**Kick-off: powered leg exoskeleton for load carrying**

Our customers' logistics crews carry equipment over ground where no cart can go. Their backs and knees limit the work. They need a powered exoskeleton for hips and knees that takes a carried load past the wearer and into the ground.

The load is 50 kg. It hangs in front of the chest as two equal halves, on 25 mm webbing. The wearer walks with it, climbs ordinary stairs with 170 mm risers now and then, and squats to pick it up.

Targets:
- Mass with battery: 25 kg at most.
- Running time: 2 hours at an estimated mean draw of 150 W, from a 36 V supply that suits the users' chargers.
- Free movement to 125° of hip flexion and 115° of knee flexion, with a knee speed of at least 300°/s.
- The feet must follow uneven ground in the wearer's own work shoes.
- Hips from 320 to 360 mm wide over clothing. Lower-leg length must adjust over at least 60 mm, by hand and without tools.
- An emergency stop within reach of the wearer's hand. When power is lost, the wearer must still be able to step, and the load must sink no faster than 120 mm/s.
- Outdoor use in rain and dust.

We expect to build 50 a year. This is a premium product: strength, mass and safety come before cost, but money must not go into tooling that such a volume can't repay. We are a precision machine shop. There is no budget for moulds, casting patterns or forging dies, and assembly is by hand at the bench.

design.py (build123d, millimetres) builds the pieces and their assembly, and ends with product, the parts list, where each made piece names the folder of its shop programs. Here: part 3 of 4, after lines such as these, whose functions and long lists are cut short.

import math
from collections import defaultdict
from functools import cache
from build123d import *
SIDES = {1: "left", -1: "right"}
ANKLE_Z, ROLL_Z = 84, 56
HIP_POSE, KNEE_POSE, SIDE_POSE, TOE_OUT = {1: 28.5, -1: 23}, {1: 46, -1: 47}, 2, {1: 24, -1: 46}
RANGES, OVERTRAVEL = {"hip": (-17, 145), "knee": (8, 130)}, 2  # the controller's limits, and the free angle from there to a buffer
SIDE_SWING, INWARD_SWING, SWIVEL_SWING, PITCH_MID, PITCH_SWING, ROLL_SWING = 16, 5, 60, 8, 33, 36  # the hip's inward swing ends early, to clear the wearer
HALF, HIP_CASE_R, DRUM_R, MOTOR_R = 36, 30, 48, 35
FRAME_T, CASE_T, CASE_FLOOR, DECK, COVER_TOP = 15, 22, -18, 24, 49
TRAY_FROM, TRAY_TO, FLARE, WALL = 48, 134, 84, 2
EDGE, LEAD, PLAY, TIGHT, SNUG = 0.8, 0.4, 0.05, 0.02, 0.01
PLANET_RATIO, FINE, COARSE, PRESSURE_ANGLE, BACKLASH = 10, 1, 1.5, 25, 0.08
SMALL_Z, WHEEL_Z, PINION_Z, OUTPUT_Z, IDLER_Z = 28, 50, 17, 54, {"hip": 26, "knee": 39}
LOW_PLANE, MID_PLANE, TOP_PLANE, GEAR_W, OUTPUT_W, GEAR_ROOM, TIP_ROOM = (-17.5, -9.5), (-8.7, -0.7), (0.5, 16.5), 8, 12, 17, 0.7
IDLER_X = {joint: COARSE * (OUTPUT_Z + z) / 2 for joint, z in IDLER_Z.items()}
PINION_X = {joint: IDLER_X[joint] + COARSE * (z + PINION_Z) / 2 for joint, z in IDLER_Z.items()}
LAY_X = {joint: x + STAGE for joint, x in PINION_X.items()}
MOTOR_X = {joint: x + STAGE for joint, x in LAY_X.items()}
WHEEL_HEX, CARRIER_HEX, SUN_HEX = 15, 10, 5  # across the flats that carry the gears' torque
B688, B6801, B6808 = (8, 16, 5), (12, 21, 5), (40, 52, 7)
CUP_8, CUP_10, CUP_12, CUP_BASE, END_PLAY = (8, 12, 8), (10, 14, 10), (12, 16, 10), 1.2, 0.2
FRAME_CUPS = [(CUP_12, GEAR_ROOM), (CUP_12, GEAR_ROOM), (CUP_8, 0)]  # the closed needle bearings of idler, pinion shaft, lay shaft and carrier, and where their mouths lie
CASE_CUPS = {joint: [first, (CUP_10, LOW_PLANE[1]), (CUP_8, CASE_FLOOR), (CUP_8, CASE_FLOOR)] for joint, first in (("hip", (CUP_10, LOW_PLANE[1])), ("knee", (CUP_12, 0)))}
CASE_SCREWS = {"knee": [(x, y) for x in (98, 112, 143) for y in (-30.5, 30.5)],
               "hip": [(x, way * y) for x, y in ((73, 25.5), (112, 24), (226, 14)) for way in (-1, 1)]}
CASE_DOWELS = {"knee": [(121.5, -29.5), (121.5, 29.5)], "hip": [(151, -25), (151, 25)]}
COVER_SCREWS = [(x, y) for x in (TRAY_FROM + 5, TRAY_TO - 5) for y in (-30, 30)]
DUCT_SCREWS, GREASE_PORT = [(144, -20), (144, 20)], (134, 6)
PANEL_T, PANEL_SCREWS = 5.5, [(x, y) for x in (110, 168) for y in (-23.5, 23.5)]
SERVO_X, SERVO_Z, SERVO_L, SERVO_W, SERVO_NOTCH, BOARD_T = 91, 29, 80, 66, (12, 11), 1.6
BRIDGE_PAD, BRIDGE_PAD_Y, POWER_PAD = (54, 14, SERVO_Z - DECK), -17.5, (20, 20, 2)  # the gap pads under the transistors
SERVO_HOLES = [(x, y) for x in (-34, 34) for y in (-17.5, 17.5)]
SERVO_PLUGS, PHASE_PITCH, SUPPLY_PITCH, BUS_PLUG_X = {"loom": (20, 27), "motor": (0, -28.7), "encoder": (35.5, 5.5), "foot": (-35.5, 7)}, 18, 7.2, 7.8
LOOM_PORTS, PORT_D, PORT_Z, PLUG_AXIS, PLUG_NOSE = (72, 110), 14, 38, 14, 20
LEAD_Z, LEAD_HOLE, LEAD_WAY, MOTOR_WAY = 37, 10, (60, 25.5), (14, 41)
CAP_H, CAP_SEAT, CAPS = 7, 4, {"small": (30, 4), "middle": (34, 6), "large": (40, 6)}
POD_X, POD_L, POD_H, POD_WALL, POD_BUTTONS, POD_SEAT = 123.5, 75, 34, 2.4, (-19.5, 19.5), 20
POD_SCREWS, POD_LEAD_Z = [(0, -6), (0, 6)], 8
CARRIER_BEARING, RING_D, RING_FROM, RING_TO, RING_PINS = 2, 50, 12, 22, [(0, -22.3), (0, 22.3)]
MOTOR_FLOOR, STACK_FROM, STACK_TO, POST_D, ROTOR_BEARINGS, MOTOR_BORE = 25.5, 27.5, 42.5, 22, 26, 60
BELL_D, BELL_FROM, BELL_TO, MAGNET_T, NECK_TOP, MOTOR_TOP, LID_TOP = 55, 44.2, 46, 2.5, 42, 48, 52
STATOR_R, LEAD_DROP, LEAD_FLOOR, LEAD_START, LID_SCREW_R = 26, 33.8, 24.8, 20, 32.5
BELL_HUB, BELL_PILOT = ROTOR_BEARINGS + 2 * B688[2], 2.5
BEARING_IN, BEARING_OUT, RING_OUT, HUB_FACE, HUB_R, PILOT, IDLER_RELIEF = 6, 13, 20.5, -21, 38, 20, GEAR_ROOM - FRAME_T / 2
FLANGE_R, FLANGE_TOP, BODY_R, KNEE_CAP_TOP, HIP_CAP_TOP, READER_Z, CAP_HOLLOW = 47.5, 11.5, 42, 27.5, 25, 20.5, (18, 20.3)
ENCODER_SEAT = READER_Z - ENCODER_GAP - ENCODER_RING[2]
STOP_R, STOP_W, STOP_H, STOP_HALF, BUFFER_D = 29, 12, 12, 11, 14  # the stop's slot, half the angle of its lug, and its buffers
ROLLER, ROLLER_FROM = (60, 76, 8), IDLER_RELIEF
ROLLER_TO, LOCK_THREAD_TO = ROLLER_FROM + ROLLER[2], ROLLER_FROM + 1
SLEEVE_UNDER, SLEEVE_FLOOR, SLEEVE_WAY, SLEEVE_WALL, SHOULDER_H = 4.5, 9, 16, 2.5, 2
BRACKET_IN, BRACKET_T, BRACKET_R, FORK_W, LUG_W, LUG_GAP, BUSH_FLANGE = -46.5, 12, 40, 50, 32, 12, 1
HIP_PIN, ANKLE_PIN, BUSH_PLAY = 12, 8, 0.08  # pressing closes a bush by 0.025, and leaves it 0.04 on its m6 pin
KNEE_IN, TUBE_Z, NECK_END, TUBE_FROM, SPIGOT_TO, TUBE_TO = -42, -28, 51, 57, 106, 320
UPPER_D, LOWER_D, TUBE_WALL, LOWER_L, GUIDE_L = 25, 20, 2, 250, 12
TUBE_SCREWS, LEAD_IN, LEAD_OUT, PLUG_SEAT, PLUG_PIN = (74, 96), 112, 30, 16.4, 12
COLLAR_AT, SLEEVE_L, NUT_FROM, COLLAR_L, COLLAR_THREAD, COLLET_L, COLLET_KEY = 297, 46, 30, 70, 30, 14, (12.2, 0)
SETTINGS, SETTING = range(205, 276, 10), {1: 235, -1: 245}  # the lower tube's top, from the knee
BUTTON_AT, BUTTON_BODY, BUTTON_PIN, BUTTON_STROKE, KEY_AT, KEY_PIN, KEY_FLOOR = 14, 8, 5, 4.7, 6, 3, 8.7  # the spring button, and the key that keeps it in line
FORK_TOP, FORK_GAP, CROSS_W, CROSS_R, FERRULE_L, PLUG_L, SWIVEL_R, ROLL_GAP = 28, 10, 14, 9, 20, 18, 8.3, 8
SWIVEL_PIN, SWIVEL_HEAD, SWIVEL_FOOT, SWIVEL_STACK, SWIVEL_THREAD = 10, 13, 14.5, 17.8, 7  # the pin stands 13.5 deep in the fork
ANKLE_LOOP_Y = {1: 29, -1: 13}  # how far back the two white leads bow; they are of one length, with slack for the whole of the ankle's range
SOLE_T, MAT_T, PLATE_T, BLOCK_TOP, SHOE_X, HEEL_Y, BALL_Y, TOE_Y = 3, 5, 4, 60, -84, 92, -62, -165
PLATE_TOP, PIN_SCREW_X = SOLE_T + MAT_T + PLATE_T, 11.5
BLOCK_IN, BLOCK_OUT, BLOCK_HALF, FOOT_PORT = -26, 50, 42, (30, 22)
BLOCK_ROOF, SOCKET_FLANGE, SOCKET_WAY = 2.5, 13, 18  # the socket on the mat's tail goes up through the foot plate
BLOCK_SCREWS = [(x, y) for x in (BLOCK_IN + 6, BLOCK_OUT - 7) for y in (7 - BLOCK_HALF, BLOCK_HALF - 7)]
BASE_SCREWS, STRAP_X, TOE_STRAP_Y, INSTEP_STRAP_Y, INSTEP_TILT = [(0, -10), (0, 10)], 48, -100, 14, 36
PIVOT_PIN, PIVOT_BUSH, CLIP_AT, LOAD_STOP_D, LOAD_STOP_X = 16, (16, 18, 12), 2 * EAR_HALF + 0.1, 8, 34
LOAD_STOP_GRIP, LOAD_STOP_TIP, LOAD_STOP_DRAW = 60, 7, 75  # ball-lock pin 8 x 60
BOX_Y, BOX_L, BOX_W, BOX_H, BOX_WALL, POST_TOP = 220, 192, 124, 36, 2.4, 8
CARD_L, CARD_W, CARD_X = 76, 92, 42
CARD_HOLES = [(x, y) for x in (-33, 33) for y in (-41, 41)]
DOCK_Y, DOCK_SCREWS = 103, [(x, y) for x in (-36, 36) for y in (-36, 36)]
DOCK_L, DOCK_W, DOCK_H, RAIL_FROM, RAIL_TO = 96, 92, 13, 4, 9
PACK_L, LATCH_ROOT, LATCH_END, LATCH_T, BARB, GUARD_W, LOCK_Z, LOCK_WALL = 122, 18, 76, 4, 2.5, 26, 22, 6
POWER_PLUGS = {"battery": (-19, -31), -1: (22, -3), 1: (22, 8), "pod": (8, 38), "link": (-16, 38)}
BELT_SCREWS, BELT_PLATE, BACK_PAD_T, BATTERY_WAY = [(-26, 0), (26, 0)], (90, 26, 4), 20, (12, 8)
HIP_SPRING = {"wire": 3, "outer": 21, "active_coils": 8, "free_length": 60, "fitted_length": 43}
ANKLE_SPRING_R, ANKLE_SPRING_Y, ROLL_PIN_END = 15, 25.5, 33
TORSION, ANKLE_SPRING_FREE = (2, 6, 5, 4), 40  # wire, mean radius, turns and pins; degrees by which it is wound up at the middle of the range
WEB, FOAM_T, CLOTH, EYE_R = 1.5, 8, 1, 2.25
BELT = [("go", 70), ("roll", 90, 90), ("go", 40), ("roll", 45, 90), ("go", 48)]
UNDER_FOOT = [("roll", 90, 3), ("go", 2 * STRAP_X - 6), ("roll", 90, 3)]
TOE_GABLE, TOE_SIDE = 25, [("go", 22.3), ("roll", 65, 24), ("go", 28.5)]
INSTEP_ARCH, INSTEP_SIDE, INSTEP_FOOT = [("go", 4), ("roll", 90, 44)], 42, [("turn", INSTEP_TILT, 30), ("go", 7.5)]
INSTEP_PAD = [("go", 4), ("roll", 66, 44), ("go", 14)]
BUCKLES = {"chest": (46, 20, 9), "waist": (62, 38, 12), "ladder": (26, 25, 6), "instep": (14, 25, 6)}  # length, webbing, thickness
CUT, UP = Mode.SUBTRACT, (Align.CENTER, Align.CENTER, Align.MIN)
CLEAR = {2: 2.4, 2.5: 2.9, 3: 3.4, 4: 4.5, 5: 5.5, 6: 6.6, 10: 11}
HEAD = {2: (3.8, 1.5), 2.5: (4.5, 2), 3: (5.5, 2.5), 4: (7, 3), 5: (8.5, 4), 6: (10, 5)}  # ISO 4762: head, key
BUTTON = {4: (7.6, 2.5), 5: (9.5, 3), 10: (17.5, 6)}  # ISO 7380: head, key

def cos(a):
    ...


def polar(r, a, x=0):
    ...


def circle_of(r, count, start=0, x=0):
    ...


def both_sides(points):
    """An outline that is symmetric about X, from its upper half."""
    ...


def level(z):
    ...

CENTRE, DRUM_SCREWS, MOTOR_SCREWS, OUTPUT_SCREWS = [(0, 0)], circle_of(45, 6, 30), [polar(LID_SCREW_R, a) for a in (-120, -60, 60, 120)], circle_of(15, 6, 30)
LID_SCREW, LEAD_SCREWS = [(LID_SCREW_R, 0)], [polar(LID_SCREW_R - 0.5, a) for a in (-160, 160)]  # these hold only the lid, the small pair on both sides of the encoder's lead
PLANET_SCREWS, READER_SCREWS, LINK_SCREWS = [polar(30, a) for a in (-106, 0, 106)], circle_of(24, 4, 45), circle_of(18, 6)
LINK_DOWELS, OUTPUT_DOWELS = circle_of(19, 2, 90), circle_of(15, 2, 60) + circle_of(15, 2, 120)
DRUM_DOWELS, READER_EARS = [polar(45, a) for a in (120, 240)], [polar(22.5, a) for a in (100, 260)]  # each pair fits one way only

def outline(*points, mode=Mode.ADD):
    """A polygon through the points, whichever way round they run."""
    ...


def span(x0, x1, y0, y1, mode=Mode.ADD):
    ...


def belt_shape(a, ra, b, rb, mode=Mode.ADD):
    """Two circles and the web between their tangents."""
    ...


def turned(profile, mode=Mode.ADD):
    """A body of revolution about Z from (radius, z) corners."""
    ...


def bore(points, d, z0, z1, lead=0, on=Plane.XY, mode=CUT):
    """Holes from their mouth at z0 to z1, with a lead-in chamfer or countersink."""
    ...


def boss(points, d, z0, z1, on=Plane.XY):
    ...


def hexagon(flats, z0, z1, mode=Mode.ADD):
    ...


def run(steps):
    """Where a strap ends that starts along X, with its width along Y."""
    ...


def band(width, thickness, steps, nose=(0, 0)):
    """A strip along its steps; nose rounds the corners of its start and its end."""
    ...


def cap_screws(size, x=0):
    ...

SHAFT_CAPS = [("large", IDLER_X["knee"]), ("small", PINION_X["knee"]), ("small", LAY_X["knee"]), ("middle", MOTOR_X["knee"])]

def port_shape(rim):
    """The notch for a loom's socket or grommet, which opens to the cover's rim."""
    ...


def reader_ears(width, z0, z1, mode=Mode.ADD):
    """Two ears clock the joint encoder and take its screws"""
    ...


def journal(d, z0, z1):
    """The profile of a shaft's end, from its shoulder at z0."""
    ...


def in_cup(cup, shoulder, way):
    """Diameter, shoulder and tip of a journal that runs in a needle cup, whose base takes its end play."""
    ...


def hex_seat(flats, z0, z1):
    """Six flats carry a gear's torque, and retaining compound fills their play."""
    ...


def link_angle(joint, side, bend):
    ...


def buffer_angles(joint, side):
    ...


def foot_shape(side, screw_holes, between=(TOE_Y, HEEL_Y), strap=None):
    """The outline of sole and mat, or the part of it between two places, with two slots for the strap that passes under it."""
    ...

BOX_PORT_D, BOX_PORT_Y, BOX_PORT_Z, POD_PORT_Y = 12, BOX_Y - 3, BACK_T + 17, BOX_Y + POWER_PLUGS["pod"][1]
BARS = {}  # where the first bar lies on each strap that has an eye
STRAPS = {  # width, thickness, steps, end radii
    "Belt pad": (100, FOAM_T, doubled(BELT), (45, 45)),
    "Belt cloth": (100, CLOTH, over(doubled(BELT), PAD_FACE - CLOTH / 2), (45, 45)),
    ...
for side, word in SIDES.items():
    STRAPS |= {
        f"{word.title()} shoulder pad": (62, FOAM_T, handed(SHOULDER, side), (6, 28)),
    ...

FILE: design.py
def make_strap(name):
    with BuildPart() as part:
        band(*STRAPS[name])
        middle = Plane(run(STRAPS[name][2][:len(BELT) - 1] + BELT[:1]))
        if name == "Belt cloth":
            bore(BELT_SCREWS, CLEAR[6], -FOAM_T, FOAM_T, on=middle)
        if name == "Belt pad":
            with Locations(middle):
                Box(BELT_PLATE[0] + 2, BELT_PLATE[1] + 2, 2 * FOAM_T, mode=CUT)
    return part.part


# ======== Bought parts

def hex_socket(key, top, depth):
    hexagon(key, top - depth, top, CUT)


def make_screw(standard, d, length):
    shank = [(0, -length), (0.4 * d, -length), (d / 2, 0.1 * d - length)]
    with BuildPart() as part:
        if standard == "ISO4762":
            r = HEAD[d][0] / 2
            turned(shank + [(d / 2, 0), (r, 0), (r, 0.9 * d), (r - 0.1 * d, d), (0, d)])
            hex_socket(HEAD[d][1], d, 0.55 * d)
        elif standard == "ISO7380":
            r = BUTTON[d][0] / 2
            turned(shank + [(d / 2, 0), (r, 0), (r, 0.08 * d), (0.88 * r, 0.25 * d), (0.68 * r, 0.43 * d), (0.44 * r, 0.55 * d), (0, 0.55 * d)])
            hex_socket(BUTTON[d][1], 0.55 * d, 0.35 * d)
        else:
            turned(shank + [(d / 2, -0.62 * d), (1.12 * d, 0), (0, 0)])
            hex_socket({2: 1.3, 3: 2, 4: 2.5, 6: 4}[d], 0, 0.4 * d)
    return part.part


def make_set_screw():
    with BuildPart() as part:  # ISO 4026 M3 x 4
        turned([(0, -4), (1, -4), (1.5, -3.5), (1.5, 0), (0, 0)])
        hex_socket(1.5, 0, 2)
    return part.part

def make_pin(d, length):
    with BuildPart() as part:
        boss(CENTRE, d, 0, length)
        chamfer(part.edges().filter_by(GeomType.CIRCLE), d / 10)
    return part.part


def make_ring(inner, outer, height):
    with BuildPart() as part:
        turned([(inner / 2, 0), (outer / 2, 0), (outer / 2, height), (inner / 2, height)])
    return part.part


def make_inner_ring(size):
    d, outside, width = size
    return make_ring(d, d + 0.32 * (outside - d), width)


def make_outer_ring(size):
    d, outside, width = size
    seal, land = (d + 0.32 * (outside - d)) / 2 + 0.02, (d + 0.7 * (outside - d)) / 2
    with BuildPart() as part:
        turned([(seal, 0.3), (land, 0.3), (land, 0), (outside / 2, 0), (outside / 2, width), (land, width), (land, width - 0.3), (seal, width - 0.3)])
    return part.part


def make_needle_cup(size):
    d, outside, width = size
    with BuildPart() as part:
        boss(CENTRE, outside, 0, width)
        bore(CENTRE, d + 0.03, 0, width - CUP_BASE)
    return part.part


def make_lined_bush():
    d, outside, length = PIVOT_BUSH
    with BuildPart() as part:
        turned([(d / 2 + 0.02, BUSH_FLANGE), (12, BUSH_FLANGE), (12, 0), (outside / 2 + TIGHT, 0), (outside / 2 + TIGHT, 1.7 - length), (outside / 2 - 0.3, 1.1 - length), (d / 2 + 0.02, 1.1 - length)])
    return part.part


def spring_wire(wound):
    """The coil of a torsion spring, and the tips of its legs, which push a pin at +X and a pin at -X toward +Y."""
    wire, r, turns, pin = TORSION
    wrap, pitch = math.degrees(math.asin((r + (wire + pin) / 2) / ANKLE_SPRING_R)), 1.06 * wire
    height = pitch * (turns + (2 * wrap + wound) / 360)
    coil = Pos(0, 0, -height / 2) * Rot(0, 0, 90 - wrap) * Edge.make_helix(pitch, height, r)
    return coil, [coil @ end + coil % end * (2 * end - 1) * (ANKLE_SPRING_R * cos(wrap) + 0.7 * pin) for end in (0, 1)]


def make_torsion_spring(wound):
    coil, tips = spring_wire(wound)
    with BuildPart() as part:
        with BuildLine() as wire:
            Line(tips[0], coil @ 0)
            add(coil)
            Line(coil @ 1, tips[1])
        with BuildSketch(Plane(tips[0], z_dir=coil % 0)):
            Circle(TORSION[0] / 2)
        sweep(path=wire.wire(), is_frenet=True)
    return part.part


def make_circlip():
    with BuildPart() as part:  # DIN 471; its lugs aren't drawn
        add(make_ring(15.2, 19.6, 1))
        with Locations((9, 0)):
            Box(6, 2.5, 2, mode=CUT)
    return part.part


def make_hip_spring():
    return make_ring(HIP_SPRING["outer"] - 2 * HIP_SPRING["wire"], HIP_SPRING["outer"], HIP_SPRING["fitted_length"])


def make_load_stop():
    """A ball-lock pin. The two balls that hold it behind the beam aren't drawn"""
    tip = -LOAD_STOP_GRIP - LOAD_STOP_TIP
    with BuildPart() as part:
        turned([(0, tip), (3.2, tip), (3.97, tip + 1), (3.97, 0), (5.75, 0), (5.75, 18), (8.5, 18), (8.5, 21), (3.5, 21), (3.5, 25), (0, 25)])
    return part.part


def make_button_sleeve():
    with BuildPart() as part:
        boss(CENTRE, BUTTON_BODY + 2 * TIGHT, -9.5, 9.5)
        bore(CENTRE, 6.5, 8.6, 3 - BUTTON_STROKE)
        bore(CENTRE, BUTTON_PIN + PLAY, 9.5, 0)
    return part.part


def make_button_pin():
    with BuildPart() as part:
        boss(CENTRE, 6.5 - PLAY, 3, 8.6)
        boss(CENTRE, BUTTON_PIN, 3, UPPER_D / 2 + 2.5)
        fillet(part.edges().sort_by(Axis.Z)[-1], 2.4)
    return part.part


def make_lock_nut():
    with BuildPart() as part:  # ISO 7040 M6
        hexagon(10, 0, 5.2)
        turned([(0, 5.2), (4.7, 5.2), (4, 7), (0, 7)])
        bore(CENTRE, 6, 0, 7)
    return part.part


def port_collar(wall=WALL):
    """A moulded collar whose groove takes the wall of the cover."""
    for rim, z0, z1 in ((1.5, -wall - 0.8, -wall), (0, -wall, 0), (1.5, 0, 2)):
        extrude(level(z0) * port_shape(rim), z1 - z0, dir=(0, 0, 1))


def make_loom_socket():
    with BuildPart() as part:
        port_collar()
        boss(CENTRE, 16, 2, 8)
    return part.part


def make_port_vent():
    with BuildPart() as part:
        port_collar()
        bore(CENTRE, 6, 2, 1)
    return part.part


def make_loom_grommet():
    """It opens at its slit to take the loom, and a cable tie draws its sleeve shut."""
    with BuildPart() as part:
        port_collar(BOX_WALL)
        boss(CENTRE, 10, 0, -9)
        bore(CENTRE, 6.8, 2, -9)
        with Locations((0, (DECK - PORT_Z) / 2)):
            Box(0.2, PORT_Z - DECK, 20, mode=CUT)
        turned([(5, -8), (6, -8), (6, -4.5), (5, -4.5)])
    return part.part


def make_loom_plug():
    with BuildPart() as part:
        turned([(0, 8), (8, 8), (8, 2.5), (9.5, 2.5), (9.5, 9), (7.5, 9.5), (7.5, 19), (6.5, 20), (0, 20)])
        boss([(0, PLUG_AXIS)], 8.6, 0, PLUG_NOSE, Plane.YZ)
    return part.part


def make_sensor_socket():
    with BuildPart() as part:
        boss(CENTRE, SOCKET_FLANGE, -BLOCK_ROOF, -BLOCK_ROOF - 2)
        boss(CENTRE, 10, -8, 3)
        boss(CENTRE, 8, 3, 9)
    return part.part


def make_sensor_nut():
    with BuildPart() as part:
        hexagon(14, 0, 2.5)
        bore(CENTRE, 10, 0, 2.5)
    return part.part


SENSOR_PLUG_TOP = 22


def make_sensor_plug():
    with BuildPart() as part:
        turned([(0, 9), (4, 9), (4, 3.5), (5, 3.5), (5, 12), (4.2, 12), (4.2, 18), (2.5, SENSOR_PLUG_TOP), (0, SENSOR_PLUG_TOP)])
    return part.part


def make_battery_lead_seal():
    with BuildPart() as part:
        Box(BATTERY_WAY[0], 5, BATTERY_WAY[1])
        bore(circle_of(2.5, 2), 3.6, -3, 3, on=Plane.XZ)
    return part.part


def make_cover_seal(leads):
    """A slit rubber plug with a hole for each lead, by place and diameter."""
    with BuildPart() as part:
        turned([(0, 1.5), (LEAD_HOLE / 2 + 1, 1.5), (LEAD_HOLE / 2 + 1.5, 0), (LEAD_HOLE / 2 - PLAY, 0), (LEAD_HOLE / 2 - PLAY, -WALL), (0, -WALL)])
        for y, d in leads:
            bore([(0, y)], d, -WALL, 1.5)
    return part.part


def make_block(length, width, height):
    with BuildPart() as part:
        Box(length, width, height, align=UP)
    return part.part


def make_stator():
    with BuildPart() as part:
        with BuildSketch(level(STACK_FROM)):
            Circle(STATOR_R)
            with PolarLocations(21, 24, 7.5):
                Rectangle(12, 1, mode=CUT)
            Circle(POST_D / 2, mode=CUT)
        extrude(amount=STACK_TO - STACK_FROM)
        with BuildSketch(level(STACK_FROM - 1.2)):
            with PolarLocations(20, 24):
                Rectangle(9, 2.8)
        extrude(amount=STACK_TO - STACK_FROM + 2.2)
    return part.part


def make_magnet_ring():
    with BuildPart() as part:
        turned([(BELL_D / 2, STACK_FROM), (29, STACK_FROM), (29, BELL_TO), (BELL_D / 2, BELL_TO)])
        with BuildSketch(level(STACK_FROM)):
            with PolarLocations(STATOR_R + 1.3, 28):
                Rectangle(2, 4.8)
        extrude(amount=BELL_FROM - STACK_FROM)
    return part.part


def make_planet_ring():
    with BuildPart() as part:
        turned([(19, RING_FROM), (RING_D / 2 - 0.01, RING_FROM), (RING_D / 2 - 0.01, RING_TO - 0.1), (19, RING_TO - 0.1)])
        bore(RING_PINS, 3.1, RING_FROM, RING_TO)
    return part.part


def make_planet_carrier():
    seat, top = (B6801[0] + SNUG) / 2, CARRIER_BEARING + B6801[2]
    with BuildPart() as part:
        turned(journal(*in_cup(CASE_CUPS["knee"][3], LOW_PLANE[1], -1))[::-1] + [(seat, LOW_PLANE[1]), (seat, top), (7.2, top), (7.2, top + 1), (17, top + 1), (17, RING_FROM - 0.5), (0, RING_FROM - 0.5)])
        boss(circle_of(10.5, 3), 5, top + 1, RING_TO - 0.5)
        boss(circle_of(10.5, 3), 16.6, RING_FROM, RING_TO - 1)
        hex_seat(CARRIER_HEX, *LOW_PLANE)
    return part.part


def make_sun_pinion():
    """Its own shaft carries the rotor, through both bearings."""
    with BuildPart() as part:
        turned([(0, RING_FROM), (2.1, RING_FROM), (2.1, RING_TO), (5.2, RING_TO + 3), (5.2, ROTOR_BEARINGS)] + journal(B688[0] - 0.025, ROTOR_BEARINGS, BELL_HUB + BELL_PILOT - 0.1))
        hexagon(SUN_HEX - PLAY, BELL_HUB, BELL_TO - MAGNET_T - 0.5)
    return part.part


def make_motor_encoder():
    with BuildPart() as part:
        boss(CENTRE, 22, 0, BOARD_T)
        with Locations((0, 0, -1)):
            Box(5, 4.4, 1, align=UP)
    return part.part


def make_joint_encoder():
    with BuildPart() as part:
        turned([(7, 0), (20.9, 0), (20.9, BOARD_T), (7, BOARD_T)])
        reader_ears(5.2, 0, BOARD_T)
        bore(READER_EARS, CLEAR[2], 0, BOARD_T)
        with Locations((0, 9, -1)):
            Box(5, 3.5, 1, align=UP)
    return part.part


def make_grommet(hole, cable, wall, bead=0):
    with BuildPart() as part:
        turned([(cable / 2, 1.5), (hole / 2 + 1, 1.5), (hole / 2 + 1.5, 0), (hole / 2, 0), (hole / 2, -wall), (cable / 2, -wall)])
        if bead:
            turned([(cable / 2, -wall), (hole / 2 + bead, -wall), (hole / 2 - 0.3, -wall - 1.5), (cable / 2, -wall - 1.5)])
    return part.part


def make_lead_bush():
    with BuildPart() as part:
        with BuildSketch():
            RegularPolygon(8, 6, major_radius=False)
        extrude(amount=3)
        boss(CENTRE, 10.5 + 2 * TIGHT, -8, 0)
        bore(CENTRE, 7, 3, -8, 2.5)
    return part.part


def make_foot_pressure_sensor():
    with BuildPart() as part:
        extrude(foot_shape(1, 10.5), MAT_T / 2, both=True)
    return part.part


def make_battery_dock():
    """The pack slides in past the latch, and a thumb screw locks it there."""
    end = PACK_L / 2
    with BuildPart() as part:
        Box(DOCK_L, DOCK_W, DOCK_H, align=UP)
        with Locations((0, DOCK_W / 2, RAIL_FROM), (0, -DOCK_W / 2, RAIL_FROM)):
            Box(DOCK_L, 6, RAIL_TO - RAIL_FROM, align=UP, mode=CUT)
        with BuildSketch(Plane.XZ):  # a guard round the latch, and the wall for the locking screw
            span(-end - LOCK_WALL, LATCH_END + 4, 0, DOCK_H)
            span(-end - LOCK_WALL, -end, 0, LOCK_Z + 8)
        extrude(amount=GUARD_W / 2, both=True)
        with BuildSketch():
            span(LATCH_ROOT, LATCH_END + 1, 3 - GUARD_W / 2, GUARD_W / 2 - 3)
        extrude(amount=DOCK_H, mode=CUT)
        with BuildSketch(Plane.XZ):  # the latch, whose thumb end lies sunk in the guard and lets go at 12 N
            under = DOCK_H - LATCH_T
            outline((LATCH_ROOT, under), (LATCH_END, under), (LATCH_END, DOCK_H - 1.5), (end + 8, DOCK_H - 1.5), (end + 1, DOCK_H + BARB), (end + 0.1, DOCK_H + BARB), (end + 0.1, DOCK_H), (LATCH_ROOT, DOCK_H))
        extrude(amount=8, both=True)
        bore([(0, LOCK_Z)], CLEAR[4], -end, -end - LOCK_WALL, on=Plane.YZ)
        with Locations((0, 28, -8)):  # terminals
            Box(16, 10, 8, align=UP)
        bore(DOCK_SCREWS, CLEAR[4], 0, DOCK_H)
        bore(DOCK_SCREWS, 8, DOCK_H, 8)
    return part.part


def make_battery():
    with BuildPart() as part:
        with BuildSketch(level(RAIL_FROM + 0.2)):
            RectangleRounded(PACK_L, 104, 10)
        extrude(amount=88)
        fillet(part.faces().sort_by(Axis.Z)[-1].edges(), 6)
        with BuildSketch(Plane.YZ.offset(DOCK_L / 2)):
            span(2.8 - DOCK_W / 2, DOCK_W / 2 - 2.8, 0, DOCK_H)
            span(-0.2 - DOCK_W / 2, DOCK_W / 2 + 0.2, RAIL_TO - 0.1, DOCK_H)
        extrude(amount=-130, mode=CUT)
        Box(130, GUARD_W + 1, DOCK_H, align=UP, mode=CUT)
        bore([(0, LOCK_Z)], 4, -PACK_L / 2, 12 - PACK_L / 2, on=Plane.YZ)  # a threaded insert
    return part.part


def make_battery_screw():
    with BuildPart() as part:  # DIN 464 M4 x 16; its knurl isn't drawn
        turned([(0, -16), (1.6, -16), (2, -15.6), (2, 0), (4, 0), (4, 6), (7.6, 6), (8, 6.4), (8, 9.1), (7.6, 9.5), (0, 9.5)])
    return part.part


def make_button(head, height):
    with BuildPart() as part:
        turned([(0, -22), (8, -22), (8, 0), (10, 0), (10, height / 2), (head / 2, height / 2), (head / 2, 0.85 * height), (head / 3, height), (0, height)])
    return part.part


def make_button_nut():
    with BuildPart() as part:
        with BuildSketch():
            RegularPolygon(9.5, 6, major_radius=False)
            Circle(8, mode=CUT)
        extrude(amount=3)
    return part.part


def make_buckle(kind):
    length, webbing, thick = BUCKLES[kind]
    with BuildPart() as part:
        with BuildSketch():
            RectangleRounded(length + 4, webbing + 8, 3)
            with Locations((length / 2, 0), (-length / 2, 0)):
                Rectangle(10, webbing + 1, mode=CUT)
            if kind == "chest":  # finger openings of the side release
                with Locations((-3, webbing / 2 + 5), (-3, -webbing / 2 - 5)):
                    SlotOverall(18, 9, mode=CUT)
        extrude(amount=thick / 2, both=True)
        boss(circle_of(length / 2, 2), 2 * EYE_R - WEB, -webbing / 2 - 1, webbing / 2 + 1, Plane.XZ)
        if kind == "waist":  # the release button, on top
            with Locations((-3, -webbing / 2 - 4, 0)):
                Box(22, 5, thick - 4)
        if kind in ("chest", "waist"):  # where plug and socket meet
            with Locations((length / 2 - 11, 0, -thick / 2)):
                Box(1.5, 60, 3, mode=CUT)
    return part.part


def make_strap_keeper():
    """It is pushed over the chest strap's upper edge, and holds its tail."""
    webbing = BUCKLES["chest"][1]
    with BuildPart() as part:
        with BuildSketch(Plane.YZ):
            RectangleRounded(webbing + 4, 2 * WEB + 3, 2)
            span(-webbing / 2, webbing, -WEB - PLAY, WEB + PLAY, CUT)
        extrude(amount=4, both=True)
    return part.part


def make_snap_hook():
    with BuildPart() as part:
        with BuildSketch():
            outline(*both_sides([(-2, 16), (8, 16), (14, 5), (20, 5)]))
            belt_shape((22, 0), 6, (40, 0), 9)
            span(-3, 5, -13, 13, CUT)
            with Locations((33, 0)):
                SlotOverall(22, 7, mode=CUT)
        extrude(amount=2, both=True)
        boss(CENTRE, 2 * EYE_R - WEB, -14, 14, Plane.XZ)
    return part.part


# ======== Circuit boards

def make_servo_board():
    with BuildPart() as part:
        with BuildSketch() as plan:
            Rectangle(SERVO_L, SERVO_W)
            with GridLocations(SERVO_L, SERVO_W, 2, 2):
                Rectangle(2 * SERVO_NOTCH[0], 2 * SERVO_NOTCH[1], mode=CUT)
            fillet(plan.vertices(), 1)
        extrude(amount=BOARD_T)
        bore(SERVO_HOLES, 3.2, 0, BOARD_T)
        x, y = SERVO_PLUGS["loom"]
        bore([(way * x + pole * SUPPLY_PITCH / 2, y) for way in (-1, 1) for pole in (-1, 1)], 3, 0, BOARD_T)
    return part.part


def make_back_board():
    with BuildPart() as part:
        with BuildSketch():
            RectangleRounded(CARD_L, CARD_W, 2)
        extrude(amount=BOARD_T)
        bore(CARD_HOLES, 3.2, 0, BOARD_T)
    return part.part


# ======== Putting it together

PLACES, BODIES = defaultdict(list), defaultdict(list, back=[])
JOINS, JOINTS, STOPS, COUPLES, DRIVES, TOOLS, CABLES, LIMBS, SPRINGS = ([] for _ in range(9))
SCREWS, DOWELS, COILS = {}, {}, {}
FLIP = Rot(180, 0, 0)
BEARINGS = {B688: "Bearing 688", B6801: "Bearing 6801", B6808: "Bearing 6808", ROLLER: "Crossed roller bearing"}


def point(at, x=0, y=0, z=0):
    return [round(v, 4) for v in (at * Pos(x, y, z)).position]


def toward(at, x=0, y=0, z=1):
    return [round(v, 6) for v in ((at * Pos(x, y, z)).position - at.position).normalized()]


def spots(at, points, z):
    return [at * Pos(x, y, z) for x, y in points]


def copy_of(piece, body, at):
    PLACES[piece].append(at)
    BODIES[body].append(f"{piece}-{len(PLACES[piece])}")
    return BODIES[body][-1]


class Kit:
    """Pieces that are built together, step by step; on names what a piece is joined to, and how."""

    def __init__(self, name, body):
        self.name, self.body, self.steps = name, body, []

    def step(self, copies, way, travel=130):
        self.steps.append({"put": copies} | ({"in_place": way} if isinstance(way, str) else {"from": way, "travel": travel} if self.steps else {}))

    def put(self, piece, at, way=None, on=None, how="press", body=None, travel=130):
        name = copy_of(piece, body or self.body, at)
        self.step([name], way or toward(at), travel)
        JOINS.extend([name, other, how] for other in ([on] if isinstance(on, str) else on or []))
        return name

    def take(self, kit, way, travel=130):
        self.steps.append({"group": kit.name, "steps": kit.steps})
        self.step([f"@{kit.name}"], way, travel)

    def screws(self, standard, d, length, places, lock="thread lock"):
        piece = f"Screw {standard} M{d}x{length}, {lock}"
        SCREWS[piece] = standard, d, length
        self.step([copy_of(piece, self.body, at) for at in places], toward(places[0]), length + 60)

    def dowels(self, d, length, places, on, hard=False, body=None):
        """Each place is the end that goes in first."""
        piece = f"Dowel {d}x{length}" + ", hardened" * hard
        DOWELS[piece] = d, length, hard
        return [self.put(piece, at, on=on, body=body) for at in places][0]

    def cups(self, axles, cups, way, housing):
        """way: the side of its mouth on which each base lies."""
        for axle, ((d, outside, length), mouth) in zip(axles, cups):
            at = axle * Pos(0, 0, mouth) * Rot(90 - 90 * way, 0, 0)
            self.put(f"Needle cup {d}x{outside}x{length}", at, toward(at * FLIP), housing)

    def spring(self, piece, wound, at, way, *bodies):
        COILS[piece] = wound
        ends = [[body, point(at, *tip)] for body, tip in zip(bodies, spring_wire(wound)[1])]
        SPRINGS.append({"copy": self.put(piece, at, way), "from": ends[0], "to": ends[1]})

    def hub_fittings(self, joint, side, at, hub):
        self.dowels(5, 20, spots(at, OUTPUT_DOWELS, -BEARING_OUT - 10), hub, hard=True)
        for seat in spots(at, [polar(STOP_R, a) for a in buffer_angles(joint, side)], HUB_FACE - STOP_H):
            self.put("Stop buffer", seat, on=hub, how="glue")

    def bushes(self, piece, places, on):
        return [self.put(piece, at, on=on) for at in places]

    def bearing(self, size, at, housing, shaft_body):
        """Without a housing to be pressed into, the outer ring is a slip fit."""
        inner, outer = copy_of(f"{BEARINGS[size]} inner ring", shaft_body, at), copy_of(f"{BEARINGS[size]} outer ring", self.body, at)
        self.step([inner, outer], toward(at))
        if housing:
            JOINS.append([outer, housing, "press"])
        return inner


def joint_at(name, on, at, way=(0, 0, 1), kind="hinge", **words):
    """A joint moves the body of its own name."""
    JOINTS.append({"name": name, "type": kind, "on": on, "moves": words.pop("moves", name), "at": point(at), "axis": toward(at, *way), **words})


def raised(word):
    """The leg's joints are free to move once its foot is off the floor."""
    return {f"{word} hip strap": 58, f"{word} hip": 45, f"{word} knee": 45}


def passive(name, on, moves, at, way, limits, between, first=()):
    """A free hinge that follows the wearer between two stops."""
    limits = [round(v, 2) for v in limits]
    joint_at(name, on, at, way, moves=moves, range=limits, holds_by="load", after=raised(name.split()[0]) | dict(first))  # the wearer's leg moves it
    STOPS.extend({"joint": name, "at": end, "between": between} for end in limits)


def cable(d, finish, *stretches):
    """Each stretch is a body, its frame, and rows of x, y, z and direction."""
    CABLES.append({"d": d, "finish": finish, "through": [[body, point(at, *row[:3]), toward(at, *row[3:])] for body, at, *rows in stretches for row in rows]})


def faces_of(at, on, width):
    """Two places that look outward from both ends of a bore."""
    return [at * on.location * turn * Pos(0, 0, width / 2) for turn in (Rot(), FLIP)]


def motor(name, body, at):
    kit, rotor, lid = Kit(f"{name} motor", body), Kit(f"{name} rotor", f"{name} rotor"), Kit(f"{name} motor lid", body)
    housing = kit.put("Motor housing", at)
    rings = [kit.bearing(B688, at * Pos(0, 0, ROTOR_BEARINGS + k * B688[2]), housing, rotor.body) for k in (0, 1)]
    stator = kit.put("Motor stator", at, on=housing, how="glue")
    sun = kit.put("Sun pinion", at, toward(at * FLIP), rings, "glue", rotor.body)  # retaining compound
    bell = rotor.put("Rotor bell", at, on=sun, how="glue")  # retaining compound fills the hexagon's play
    magnets = rotor.put("Motor rotor", at, toward(at * FLIP), bell, "glue")
    rotor.put("Encoder magnet", at * Pos(0, 0, BELL_TO - MAGNET_T), on=bell, how="glue")
    kit.take(rotor, toward(at))
    lid.put("Motor encoder", at * Pos(0, 0, MOTOR_TOP), toward(at * FLIP), lid.put("Motor lid", at), "glue")
    return kit, lid, stator, magnets, sun


def drive(joint, side, body, out, bend, link):
    """A hip or knee drive. out is the frame of its output, and bend the joint's angle."""
    name, knee, angle = f"{SIDES[side]} {joint}", joint == "knee", link_angle(joint, side, bend)
    at = out * (Rot() if knee else FLIP) * Pos(0, 0, -FRAME_T / 2)
    top, under, moved, rear = toward(at), toward(at * FLIP), out * Rot(0, 0, angle), -side if knee else side
    idler_body, pinion_body, lay_body, carrier_body = (f"{name} {shaft}" for shaft in ("idler", "pinion shaft", "lay shaft", "carrier"))
    axles, shafts, turn = [], [], angle if knee else -angle
    meshes = [(OUTPUT_Z, IDLER_Z[joint]), (IDLER_Z[joint], PINION_Z), (WHEEL_Z, SMALL_Z), (WHEEL_Z, SMALL_Z)]
    for xs, (driver, follower) in zip((IDLER_X, PINION_X, LAY_X, MOTOR_X), meshes):
        turn = 180 + (180 - turn * driver) / follower
        axles.append(at * Pos(xs[joint], 0, 0))
        shafts.append(axles[-1] * Rot(0, 0, turn))

    kit = Kit(f"{name} drive", body)
    plate = kit.put("Thigh frame" if knee else "Hip frame", at)
    kit.dowels(5, 12, [p * FLIP for p in spots(at, CASE_DOWELS[joint], 6.5)], plate)
    kit.cups(axles, FRAME_CUPS, 1, plate)
    kit.dowels(3, 12, spots(out * FLIP, DRUM_DOWELS, FLANGE_TOP - 12.2), plate, hard=True)

    planets = Kit(f"{name} planetary stage", body) if knee else kit
    drum = planets.put("Planet housing", axles[3]) if knee else plate
    carrier_ring = planets.bearing(B6801, axles[3] * Pos(0, 0, CARRIER_BEARING), drum, carrier_body)
    planets.dowels(3, 12, spots(axles[3], RING_PINS, RING_FROM - 6.5), drum)
    carrier = planets.put("Planet carrier", shafts[3], on=carrier_ring, body=carrier_body)
    planets.put("Planet ring", axles[3])
    first = planets.put("Input pinion", shafts[3] * Pos(0, 0, LOW_PLANE[0]), under, carrier, "glue", carrier_body)  # retaining compound

    idler_gear = kit.put(f"{joint.title()} idler", shafts[0], under, body=idler_body)
    output = kit.put("Output wheel", moved, body=link.body)
    ring_at, roller_at = out * FLIP, Pos(0, 0, ROLLER_FROM) * FLIP
    ring_kit, sleeve_kit, cap_kit = (Kit(f"{name} {group}", body) for group in ("bearing ring", "bearing sleeve", "cap"))
    ring_kit.bearing(B6808, ring_at * Pos(0, 0, BEARING_OUT + END_PLAY) * FLIP, ring_kit.put("Bearing ring", ring_at), link.body)
    kit.take(ring_kit, toward(ring_at))
    sleeve = sleeve_kit.put("Bearing sleeve", moved, body=link.body)
    JOINS.append([sleeve_kit.bearing(ROLLER, out * Pos(0, 0, ROLLER_TO) * FLIP, None, link.body), sleeve, "press"])
    sleeve_kit.put("Bearing nut", moved * roller_at, body=link.body)  # with thread lock
    cap_kit.put(f"{joint.title()} cap", out)
    cap_kit.take(sleeve_kit, toward(ring_at))
    cap_kit.put("Bearing lock ring", out * roller_at)  # with thread lock
    kit.take(cap_kit, toward(out))
    kit.screws("ISO4762", 2.5, 20, spots(out, DRUM_SCREWS, FLANGE_TOP - 2.5))

    pairs = []
    for piece, shaft_body, place, plane in (("Pinion shaft", pinion_body, shafts[1], MID_PLANE), ("Lay shaft", lay_body, shafts[2], LOW_PLANE)):
        cluster = Kit(shaft_body, shaft_body)
        shaft = cluster.put(piece, place)
        pairs.append((shaft, cluster.put("Spur wheel", place * Pos(0, 0, plane[0]), under, shaft, "glue")))  # retaining compound
        kit.take(cluster, under)
    case_kit = Kit(f"{name} gear case", body)
    case = case_kit.put("Thigh gear case" if knee else "Hip gear case", at)
    case_kit.cups(axles, CASE_CUPS[joint], -1, case)
    kit.take(case_kit, under)
    kit.screws("ISO4762", 4, 16, spots(at, CASE_SCREWS[joint], 10))
    if knee:
        kit.take(planets, top)
        kit.screws("ISO4762", 4, 16, spots(axles[3], PLANET_SCREWS, 10))
        for size, x in SHAFT_CAPS:
            face = at * Pos(x, 0, -CASE_T) * FLIP
            kit.put(f"{size.title()} shaft cap", face)
            kit.screws("ISO4762", 2, 8, spots(face, cap_screws(size), CAP_SEAT))

    motor_kit, lid_kit, stator, magnets, sun = motor(name, body, axles[3])
    kit.take(motor_kit, top)
    kit.take(lid_kit, top)
    for screws, length in ((MOTOR_SCREWS, 30), (LID_SCREW, 8)):
        kit.screws("ISO4762", 2.5, length, spots(axles[3], screws, LID_TOP - 2.5))
    kit.screws("ISO10642", 2, 8, spots(axles[3], LEAD_SCREWS, LID_TOP))

    kit.take(link, toward(out * FLIP))
    kit.body = link.body
    kit.screws("ISO4762", 5, 30, spots(moved, OUTPUT_SCREWS, SLEEVE_FLOOR))
    kit.put("Encoder ring", moved * Pos(0, 0, ENCODER_SEAT), on=sleeve, how="glue")
    kit.body = body
    kit.put("Joint encoder", out * Pos(0, 0, READER_Z))
    kit.screws("ISO4762", 2, 6, spots(out, READER_EARS, READER_Z + BOARD_T))
    if knee:
        kit.put("Encoder cover", out)
        kit.screws("ISO4762", 2, 8, spots(out, READER_SCREWS, KNEE_CAP_TOP + 4))
        kit.put("Wire duct", at)
        kit.put("Duct cover", at)
        kit.screws("ISO10642", 3, 35, spots(at, DUCT_SCREWS, NECK_TOP + 3))
        for way in (-1, 1):  # they close the grease ports
            kit.put("Set screw, thread lock", at * Pos(GREASE_PORT[0], way * (HALF - 0.5), GREASE_PORT[1]) * Rot(-90 * way, 0, 0), travel=12)
    else:
        kit.put("Hip cap lid", out * Pos(0, 0, HIP_CAP_TOP))
        kit.screws("ISO10642", 2, 6, spots(out, READER_SCREWS, HIP_CAP_TOP + 2))
        kit.put("Plain shaft cap", axles[0] * Pos(0, 0, -CASE_T) * FLIP, on=case, how="glue")  # a dust cap, bedded on its boss in liquid gasket
        kit.put("Hip panel", at, under)
        kit.screws("ISO10642", 3, 10, spots(at * FLIP, PANEL_SCREWS, CASE_T + PANEL_T))
    board = at * Pos(SERVO_X, 0, SERVO_Z) * Rot(0, 0, 90 - 90 * rear)
    kit.put("Bridge thermal pad", board * Pos(0, BRIDGE_PAD_Y, -BRIDGE_PAD[2]), on=plate, how="glue")
    kit.put("Servo board", board)
    kit.screws("ISO4762", 3, 8, spots(board, SERVO_HOLES, BOARD_T))
    ports = [at * Pos(x, rear * HALF, PORT_Z) * Plane((0, 0, 0), x_dir=(-rear, 0, 0), z_dir=(0, rear, 0)).location for x in LOOM_PORTS]
    for port, piece in zip(ports, ("Port vent" if knee else "Loom socket", "Loom socket")):
        kit.put(piece, port, top, plate, "glue")  # bedded in the liquid gasket that seals the cover
    hood = Kit(f"{name} driver cover", body)
    cover = hood.put(f"{SIDES[-rear].title()} driver cover", at)
    hood.put("Twin grommet" if knee else "Blind grommet", at * Pos(TRAY_FROM + WALL, 0, LEAD_Z) * Rot(0, 90, 0), on=cover, how="glue", travel=20)
    kit.take(hood, top)
    kit.screws("ISO4762", 3, 25, spots(at, COVER_SCREWS, COVER_TOP - 5))
    for port, turn in list(zip(ports, (-90, 90 + 90 * rear)))[knee:]:
        kit.put("Loom plug", port * Rot(0, 0, turn), travel=40)
    if knee or side > 0:
        kit.put("Name plate", at * Pos(108, -rear * HALF, 13.5) * Rot(90 * rear, 0, 0), on=plate, how="glue")
    else:
        control_pod(kit, at)

    joint_at(name, body, out, (0, 0, side if knee else -side), moves=link.body, range=[round(end - bend, 2) for end in RANGES[joint]])
    driver_joint = name
    gears = [(idler_gear, output), (pairs[0][0], idler_gear), (pairs[1][0], pairs[0][1]), (first, pairs[1][1])]
    for shaft_body, axle, (driver, follower), between in zip((idler_body, pinion_body, lay_body, carrier_body), axles, meshes, gears):
        joint_at(shaft_body, body, axle, (0, 0, side))
        COUPLES.append({"follows": shaft_body, "drive": driver_joint, "ratio": -driver / follower, "between": between})
        driver_joint = shaft_body
    joint_at(f"{name} rotor", body, axles[3], (0, 0, side))
    COUPLES.append({"follows": f"{name} rotor", "drive": carrier_body, "ratio": PLANET_RATIO, "between": [sun, carrier], "unit": True})
    # 1.05 and 2.25 N m through 101.3:1 at 85%. With the full load a knee needs 50 standing, 80 r.m.s. in walking, 120 in a step and 176 on a stair of 170; the hips' current is limited to 19 A.
    DRIVES.append({"joint": name, "by": [stator, magnets], "rated": 90, "peak": 190 if knee else 102, "speed": 360, "brake": False})

    x, deck, (ex, ey), (lx, ly) = MOTOR_X[joint], SERVO_Z + BOARD_T, SERVO_PLUGS["encoder"], SERVO_PLUGS["loom"]
    for k, colour in zip((-1, 0, 1), ("red", "yellow", "blue")):
        y, pin = 3.5 * k * rear, SERVO_X - PHASE_PITCH * k
        cable(2.2, f"{colour} plastic", (body, at, (x - 22, y, LEAD_FLOOR + 1.15, -1, 0, 0), (x - 30, y, LEAD_FLOOR + 1.5, -1, 0, 0.25), (TRAY_TO - 2, y, 36 if knee else deck + 4.5, -1, 0, 0.2 if knee else 0.8),
                                        (pin + 8, y - 3 * rear, deck + 10 + k, -1, -0.5 * rear, 0), (pin, -rear * 17, deck + 8, 0, -rear, -0.3), (pin, rear * SERVO_PLUGS["motor"][1], deck + 4, 0, -rear, -0.3)))
    cable(1.8, "grey plastic", (body, at, (x - 9, 0, MOTOR_TOP + 2, -1, 0, 0), (x - 26, 0, MOTOR_TOP + 2, -1, 0, 0), (x - 31.6, 0, 44, 0, 0, -1), (x - 37.2, 0, 38, -1, 0, 0),
                               (SERVO_X + ex, ey, deck + 4, 0, 0, -1), (SERVO_X + ex, ey, deck, 0, 0, -1)))
    for port, way in list(zip(LOOM_PORTS, (-1, 1)))[knee:]:  # each socket's tails: two are soldered to the board, and the bus plugs in
        for d, colour, apart, to in ((2.9, "red", 3.6 * rear, way * lx + rear * SUPPLY_PITCH / 2), (2.9, "black", -3.6 * rear, way * lx - rear * SUPPLY_PITCH / 2)):
            cable(d, f"{colour} plastic", (body, at, (port + apart, rear * (HALF - WALL - 0.8), PORT_Z, 0, -rear, -0.6), (SERVO_X + to, rear * ly, deck, 0, 0, -1)))
        cable(1.8, "grey plastic", (body, at, (port, rear * (HALF - WALL - 0.8), PORT_Z + 4, 0, -rear, 0), (port - 6 * way, rear * ly, PORT_Z + 3, -way, 0, -0.4), (SERVO_X + BUS_PLUG_X * way, rear * ly, deck, 0, 0, -1)))
    if knee:
        cable(2, "grey plastic", (body, at, (12, -1.8, FRAME_T / 2 + READER_Z + BOARD_T, 0, 0, 1), (20, -1.8, 37, 1, 0, 0), (42, -1.8, 38, 1, 0, 0), (49.5, -1.8, 37.2, 1, -0.1, -0.45), (SERVO_X - ex, -ey, deck, 0, -0.3, -1)))
    else:
        (wx, wy), low = LEAD_WAY, FRAME_T / 2 - READER_Z - 3.2
        cable(1.8, "grey plastic", (body, at, (0.22 * wx, 0.22 * wy, low + 0.7, wx, wy, 0), (0.45 * wx, 0.45 * wy, low, wx, wy, 0), (0.89 * wx, 0.89 * wy, low, wx, wy, 0),
                                   (wx, wy, low + 7.2, 0, 0, 1), (wx, wy, 32, 0, 0, 1), (58, 12, 42, -0.2, -1, 0), (SERVO_X - ex, -ey, deck, 0, 0, -1)))
    return kit, at, case

def control_pod(kit, hip_at):
    """The stop button, and the button that switches on, starts and sets the assistance"""
    at, pod = hip_at * Pos(POD_X, HALF, DECK / 2) * Rot(-90, 0, 0), Kit("control pod", kit.body)
    shell = pod.put("Control pod", at)
    pod.put("Pod grommet", at * Pos(POD_L / 2, 0, POD_LEAD_Z) * Rot(0, 90, 0), on=shell, how="glue", travel=20)
    for piece, x in zip(("Emergency stop button", "Power and assist button"), POD_BUTTONS):
        pod.put(piece, at * Pos(x, 0, POD_H))
        pod.put("Button nut", at * Pos(x, 0, POD_H - POD_WALL) * FLIP, travel=40)
        for colour, y in (("red", 1), ("black", -1)):
            z = POD_LEAD_Z + math.copysign(0.8, x)
            cable(1.4, f"{colour} plastic", (kit.body, at, (x, y, POD_H - 22, 0, 0, -1), (x + 10, y, z - 3 * (x < 0), 1, 0, 0), (POD_L / 2 - 4, y, z, 1, 0, 0)))
    kit.take(pod, toward(at))
    kit.screws("ISO4762", 3, 25, spots(at, POD_SCREWS, POD_SEAT), "nylon patch")
    cable(4, "black rubber", (kit.body, at, (POD_L / 2 - 4, 0, POD_LEAD_Z, 1, 0, 0), (POD_L / 2 + 6, 0, POD_LEAD_Z, 1, 0, 0), (POD_L / 2 + 45, -16, 24, 1, -1, 0.7)),
          ("back", BACK, (134, 70, 8, -0.2, 1, 0.2), (150, 220, 30, 0, 1, 0.2), (BOX_L / 2 + 6, POD_PORT_Y, BOX_PORT_Z, -1, 0, 0), (BOX_L / 2 - 12, POD_PORT_Y, BOX_PORT_Z, -1, 0, 0),
           (*card_plug(1, POWER_PLUGS["pod"]), 0, 0, -1)))  # slack for the leg's inward swing at the widest setting


def on_bar(strap, at):
    """The place of a strap whose eye lies round the bar at that place, and which leaves it along X."""
    return at * BARS[strap].inverse()


def far_bar(at, steps):
    return at * Pos(0, 0, -EYE_R) * run(steps) * Pos(0, 0, EYE_R)


def arch(half, y, tilt):
    """The crown of a foot strap whose middle passes under the plate at y."""
    crown = Rot(tilt, 0, 0) * FLIP
    end = (crown * run(half + UNDER_FOOT[:1])).position
    return Pos(0, y - end.Y, PLATE_TOP - PLATE_T - WEB / 2 - end.Z) * crown


def foot(side, at, cross_at):
    word = SIDES[side]
    kit, link = Kit(f"{word} foot", f"{word} foot"), Kit(f"{word} ankle cross", f"{word} ankle cross")
    plate = kit.put(f"{word.title()} foot plate", at)
    base = kit.put("Ankle base", at)
    kit.screws("ISO7380", 5, 12, [p * FLIP for p in spots(at, BASE_SCREWS, PLATE_TOP - PLATE_T)])
    cross = link.put("Ankle cross", cross_at)
    link.bushes("Ankle bush", faces_of(cross_at, Plane.YZ, CROSS_W) + faces_of(cross_at * Pos(0, 0, ROLL_Z - ANKLE_Z), Plane.XZ, 2 * CROSS_R), cross)
    roll_at = cross_at * Pos(0, 0, ROLL_Z - ANKLE_Z)
    rearward = lambda frame, length, z: [frame * Pos(0, ROLL_PIN_END - length, z) * Rot(-90, 0, 0)]
    link.dowels(4, 35, rearward(roll_at, 35, ANKLE_SPRING_R), cross, hard=True)
    kit.take(link, toward(at))
    kit.dowels(ANKLE_PIN, 50, rearward(at, 50, ROLL_Z), base)
    kit.dowels(4, 30, rearward(at, 30, ROLL_Z - ANKLE_SPRING_R), base)
    lean = math.degrees(math.asin(Vector(toward(cross_at)).dot(Vector(toward(at, side, 0, 0)))))
    coil = roll_at * Plane((0, ANKLE_SPRING_Y, 0), x_dir=(0, 0, 1), z_dir=(0, -side, 0)).location
    kit.spring(f"{word.title()} ankle spring", lean, coil, toward(at, 0, 1, 0), link.body, kit.body)
    block = kit.put(f"{word.title()} heel block", at, toward(at * Rot(0, -side * 8, 0)))
    kit.screws("ISO7380", 5, 12, [at * Pos(side * x, y, PLATE_TOP - PLATE_T) * FLIP for x, y in BLOCK_SCREWS])
    port, over = at * Pos(side * FOOT_PORT[0], FOOT_PORT[1], BLOCK_TOP), Rot(0, 90 - 90 * side, 0)
    flap = kit.put("Toe flap", at * Pos(0, 0, PLATE_TOP - PLATE_T / 2) * over, toward(at))
    shoe = at * Pos(side * SHOE_X, 0, 0)
    toe = shoe * arch([("go", BUCKLES["ladder"][0] / 2), ("roll", TOE_GABLE, EYE_R)] + TOE_SIDE, TOE_STRAP_Y, 0) * Pos(0, 0, EYE_R)
    instep = shoe * arch(INSTEP_ARCH + [("go", INSTEP_SIDE)] + INSTEP_FOOT, INSTEP_STRAP_Y, INSTEP_TILT)
    outside = instep * Rot(0, 0, 90 - 90 * side) * run(INSTEP_ARCH) * Pos(INSTEP_SIDE / 2, 0, EYE_R)
    for piece, under, fitting, place, bar in (("Toe strap", flap, "Ladder buckle", toe, buckle_bar(toe, "ladder", -side) * Rot(0, -TOE_GABLE, 0)),
                                              (f"{word.title()} instep strap", plate, "Instep buckle", outside, buckle_bar(outside, "instep", -1))):
        buckle = kit.put(fitting, place, toward(at))
        strap = kit.put(piece, on_bar(piece, bar), "threaded", [buckle, under], "tie")  # one length round shoe and plate: stitched to the buckle at one end, pulled through it at the other
    kit.put("Instep pad", instep * run(INSTEP_PAD[::-1]).inverse() * Pos(0, 0, -(WEB + FOAM_T) / 2), toward(instep * FLIP), strap, "glue")
    kit.put("Sensor socket", port, [0, 0, -1])  # it goes ahead of the mat, on the tail, and comes out with it when the nut is off
    kit.put("Sensor nut", port, travel=30)
    kit.put("Sensor plug", port, travel=30)
    mat = kit.put("Foot pressure sensor", at * Pos(0, 0, SOLE_T + MAT_T / 2) * over, [0, 0, -1], [plate, flap], "glue")
    kit.put("Sole", at * Pos(0, 0, SOLE_T / 2) * over, [0, 0, -1], mat, "glue")
    return kit, cross, base


def shank_axes(side, knee):
    """The frame down the shank, and with the sole flat: the ways up the shank, to the heel, along the pitch axis and up the ankle cross."""
    down = knee * Plane((0, 0, TUBE_Z), x_dir=(0, 0, -1), z_dir=(-1, 0, 0)).location
    up, heel = -Vector(toward(down)), Vector(polar(1, 90 + side * TOE_OUT[side]))
    pitch_axis = heel.cross(up).normalized()
    return down, up, heel, pitch_axis, pitch_axis.cross(heel)


def shank_length(side):
    return SETTING[side] + LOWER_L + FERRULE_L + BUSH_FLANGE + FORK_TOP


def knee_bend(side, knee):
    """The knee bends until the sole stands on the floor."""
    bend = KNEE_POSE[side]
    for _ in range(8):
        down, up, *_, cross_up = shank_axes(side, knee * Rot(0, 0, side * bend))
        bend -= (down.position.Z - shank_length(side) * up.Z - (ANKLE_Z - ROLL_Z) * cross_up.Z - ROLL_Z) / 3.4
    return bend


def shank(side, knee):
    """Shank, ankle and foot under that knee output."""
    word, length, across = SIDES[side], shank_length(side), Vector(toward(knee)) * side
    upper, lower, nut_body, lock_body, fork_body = (f"{word} {part}" for part in ("shank", "lower shank", "collar nut", "length button", "ankle fork"))
    down, up, heel, pitch_axis, cross_up = shank_axes(side, knee)
    centre = down.position - up * length
    ankle, fork_at, cross_at = (Plane(centre, x_dir=x, z_dir=z).location for x, z in ((across, up), (pitch_axis, up), (pitch_axis, cross_up)))
    foot_at = Pos(centre - cross_up * (ANKLE_Z - ROLL_Z) - (0, 0, ROLL_Z)) * Rot(0, 0, side * TOE_OUT[side])
    plug_at, collar, above = ankle * Pos(0, 0, FORK_TOP + BUSH_FLANGE), down * Pos(0, 0, COLLAR_AT), toward(ankle)
    tube_at = plug_at * Pos(0, 0, FERRULE_L) * Rot(0, 0, 90 - 90 * side)

    kit, swivel = Kit(upper, fork_body), Kit(f"{word} ankle plug", lower)
    fork = kit.put("Ankle fork", fork_at)
    plug = swivel.put("Ankle plug", plug_at)
    swivel.bushes("Swivel bush", [plug_at * FLIP, plug_at * Pos(0, 0, SWIVEL_STACK)], plug)
    kit.take(swivel, above)
    kit.put("Swivel pin", fork_at, on=fork)
    kit.screws("ISO10642", 4, 10, [fork_at * Pos(0, 0, FORK_GAP) * FLIP])
    kit.body, slider = upper, Kit(f"{word} collar and tube", upper)
    sleeve = slider.put("Collar sleeve", collar)
    slider.dowels(2.5, 10, spots(collar, [COLLET_KEY], SLEEVE_L - 5.5), sleeve)
    inner = slider.put("Lower shank tube", tube_at, toward(down), body=lower)
    slider.put("Collet", collar, travel=170)
    slider.put("Collar nut", collar, body=nut_body, travel=180)
    slider.put("Lead grommet", tube_at * Pos(LOWER_D / 2, 0, LEAD_OUT) * Rot(0, 90, 0), on=inner, how="glue", body=lower)
    kit.take(slider, above)
    JOINS.append([inner, plug, "glue"])
    kit.dowels(3, 20, [tube_at * Pos(-LOWER_D / 2, 0, PLUG_PIN) * Rot(0, 90, 0)], [inner, plug], hard=True, body=lower)
    kit.put("Shank guide", down * Pos(0, 0, SETTING[side] - GUIDE_L), above, inner, "glue", lower)
    lock_at = down * Pos(0, 0, SETTING[side] + BUTTON_AT) * Rot(-90 * side, 0, 0)
    barrel, lock = copy_of("Length button sleeve", lower, lock_at), copy_of("Length button", lock_body, lock_at)
    kit.step([barrel, lock], toward(lock_at))
    JOINS.append([barrel, inner, "press"])
    outer = kit.put(f"{word.title()} upper shank tube", down, above, sleeve, "glue", travel=150)
    kit.steps[-1]["aside"] = {lock: [round(-BUTTON_STROKE * v, 3) for v in toward(lock_at)]}
    key = kit.dowels(KEY_PIN, 6, [collar * Rot(0, -90, 0) * Pos(KEY_AT, 0, KEY_FLOOR + 0.15)], sleeve, hard=True)
    hub = kit.put(f"{word.title()} knee output", knee, above, outer, "glue")
    kit.screws("ISO7380", 4, 8, [down * Pos(UPPER_D / 2, 0, z) * Rot(0, 90, 0) for z in TUBE_SCREWS])
    kit.hub_fittings("knee", side, knee, hub)
    kit.put("Lead bush", knee * Pos(0, 0, KNEE_IN) * FLIP, on=hub)
    foot_kit, cross, base = foot(side, foot_at, cross_at)
    kit.take(foot_kit, toward(down))
    kit.body = fork_body
    kit.dowels(ANKLE_PIN, 30, [fork_at * Rot(0, side * 90, 0) * Pos(0, 0, -15)], fork)
    kit.put("Set screw, thread lock", fork_at * Pos(PIN_SCREW_X, ANKLE_PIN / 2 + 4, 0) * Rot(-90, 0, 0), travel=12)
    kit.body = upper

    # The spring button carries the load and the collet takes up the play. To set the length: nut back two turns, button in, and slide until it finds the next hole.
    joint_at(nut_body, upper, collar, kind="screw", pitch=1, range=[0, 360 * (SLEEVE_L - NUT_FROM + 1)], comes_out=True)
    joint_at(lock_body, lower, lock_at, (0, 0, -1), "slide", range=[0, BUTTON_STROKE], holds_by="hand")
    STOPS.extend({"joint": lock_body, "at": end, "between": [lock, barrel]} for end in (0, BUTTON_STROKE))
    limits = [SETTINGS[0] - SETTING[side], SETTINGS[-1] - SETTING[side]]
    joint_at(f"{word} shank length", upper, collar, kind="slide", moves=lower, range=limits, after=raised(word) | {nut_body: 720, lock_body: BUTTON_STROKE}, holds_by=[lock, outer])
    STOPS.extend({"joint": f"{word} shank length", "at": end, "between": [inner, key]} for end in limits)
    turn = lambda a, b, axis: math.degrees(math.atan2(a.cross(b).dot(axis), a.dot(b)))
    about = lambda now, swing: (-swing - now, swing - now)
    passive(f"{word} ankle swivel", lower, fork_body, ankle, (0, 0, 1), about(turn(across, pitch_axis, up), SWIVEL_SWING), [fork, plug])
    passive(f"{word} ankle pitch", fork_body, f"{word} ankle cross", fork_at, (1, 0, 0), about(turn(up, cross_up, pitch_axis) + PITCH_MID, PITCH_SWING), [cross, fork])
    passive(f"{word} ankle roll", f"{word} ankle cross", foot_kit.body, foot_at * Pos(0, 0, ROLL_Z), (0, 1, 0), about(turn(cross_up, Vector(0, 0, 1), heel), ROLL_SWING), [base, cross])
    x, y = side * FOOT_PORT[0], FOOT_PORT[1]
    cable(3, "white plastic", (lower, tube_at, (1, 0, LEAD_OUT + 18, 0, 0, -1), (9.7, 0, LEAD_OUT, 1, 0, -0.5), (29, -side * 9, 4, 0, side * 0.1, -1)),
          (fork_body, fork_at, (side * 30, ANKLE_LOOP_Y[side], 13, side * 0.4, 0.1, -1)), (foot_kit.body, foot_at, (x, y, BLOCK_TOP + SENSOR_PLUG_TOP, 0, 0, -1)))
    cable(3, "white plastic", (foot_kit.body, foot_at, (x, y, BLOCK_TOP - 8, 0, 0, -1), (x, y, SOLE_T + MAT_T, 0, 0, -1)))
    coil = [(*polar(8.6, 90 * k), LEAD_IN + 9 + 4 * k, *polar(1, 90 * k + 90), 0.3) for k in range(1, 14)]  # slack for the length setting
    lead = [(upper, knee, (0, 0, -36, 0, 0, -1), (-2, 0, -46, -0.7, 0, -1), (-14, 0, -50, -1, 0, 0), (-60, 0, -45, -1, 0, 0)),
            (upper, down, (19, 0, LEAD_IN - 12, 0, 0, 1), (12.2, 0, LEAD_IN, -1, 0.25, 0.5), *coil, (-5, 1, LEAD_IN + 78, 0, -0.4, 1)),
            (lower, down, (-4.6, 0, SETTING[side] - GUIDE_L, 0, 0, 1), (-4.6, 0, SETTING[side] + 5, 0, 0, 1), (-6, 0, SETTING[side] + BUTTON_AT, 0, 0, 1)), (lower, tube_at, (1, 0, LEAD_OUT + 18, 0, 0, -1))]
    return kit, lead
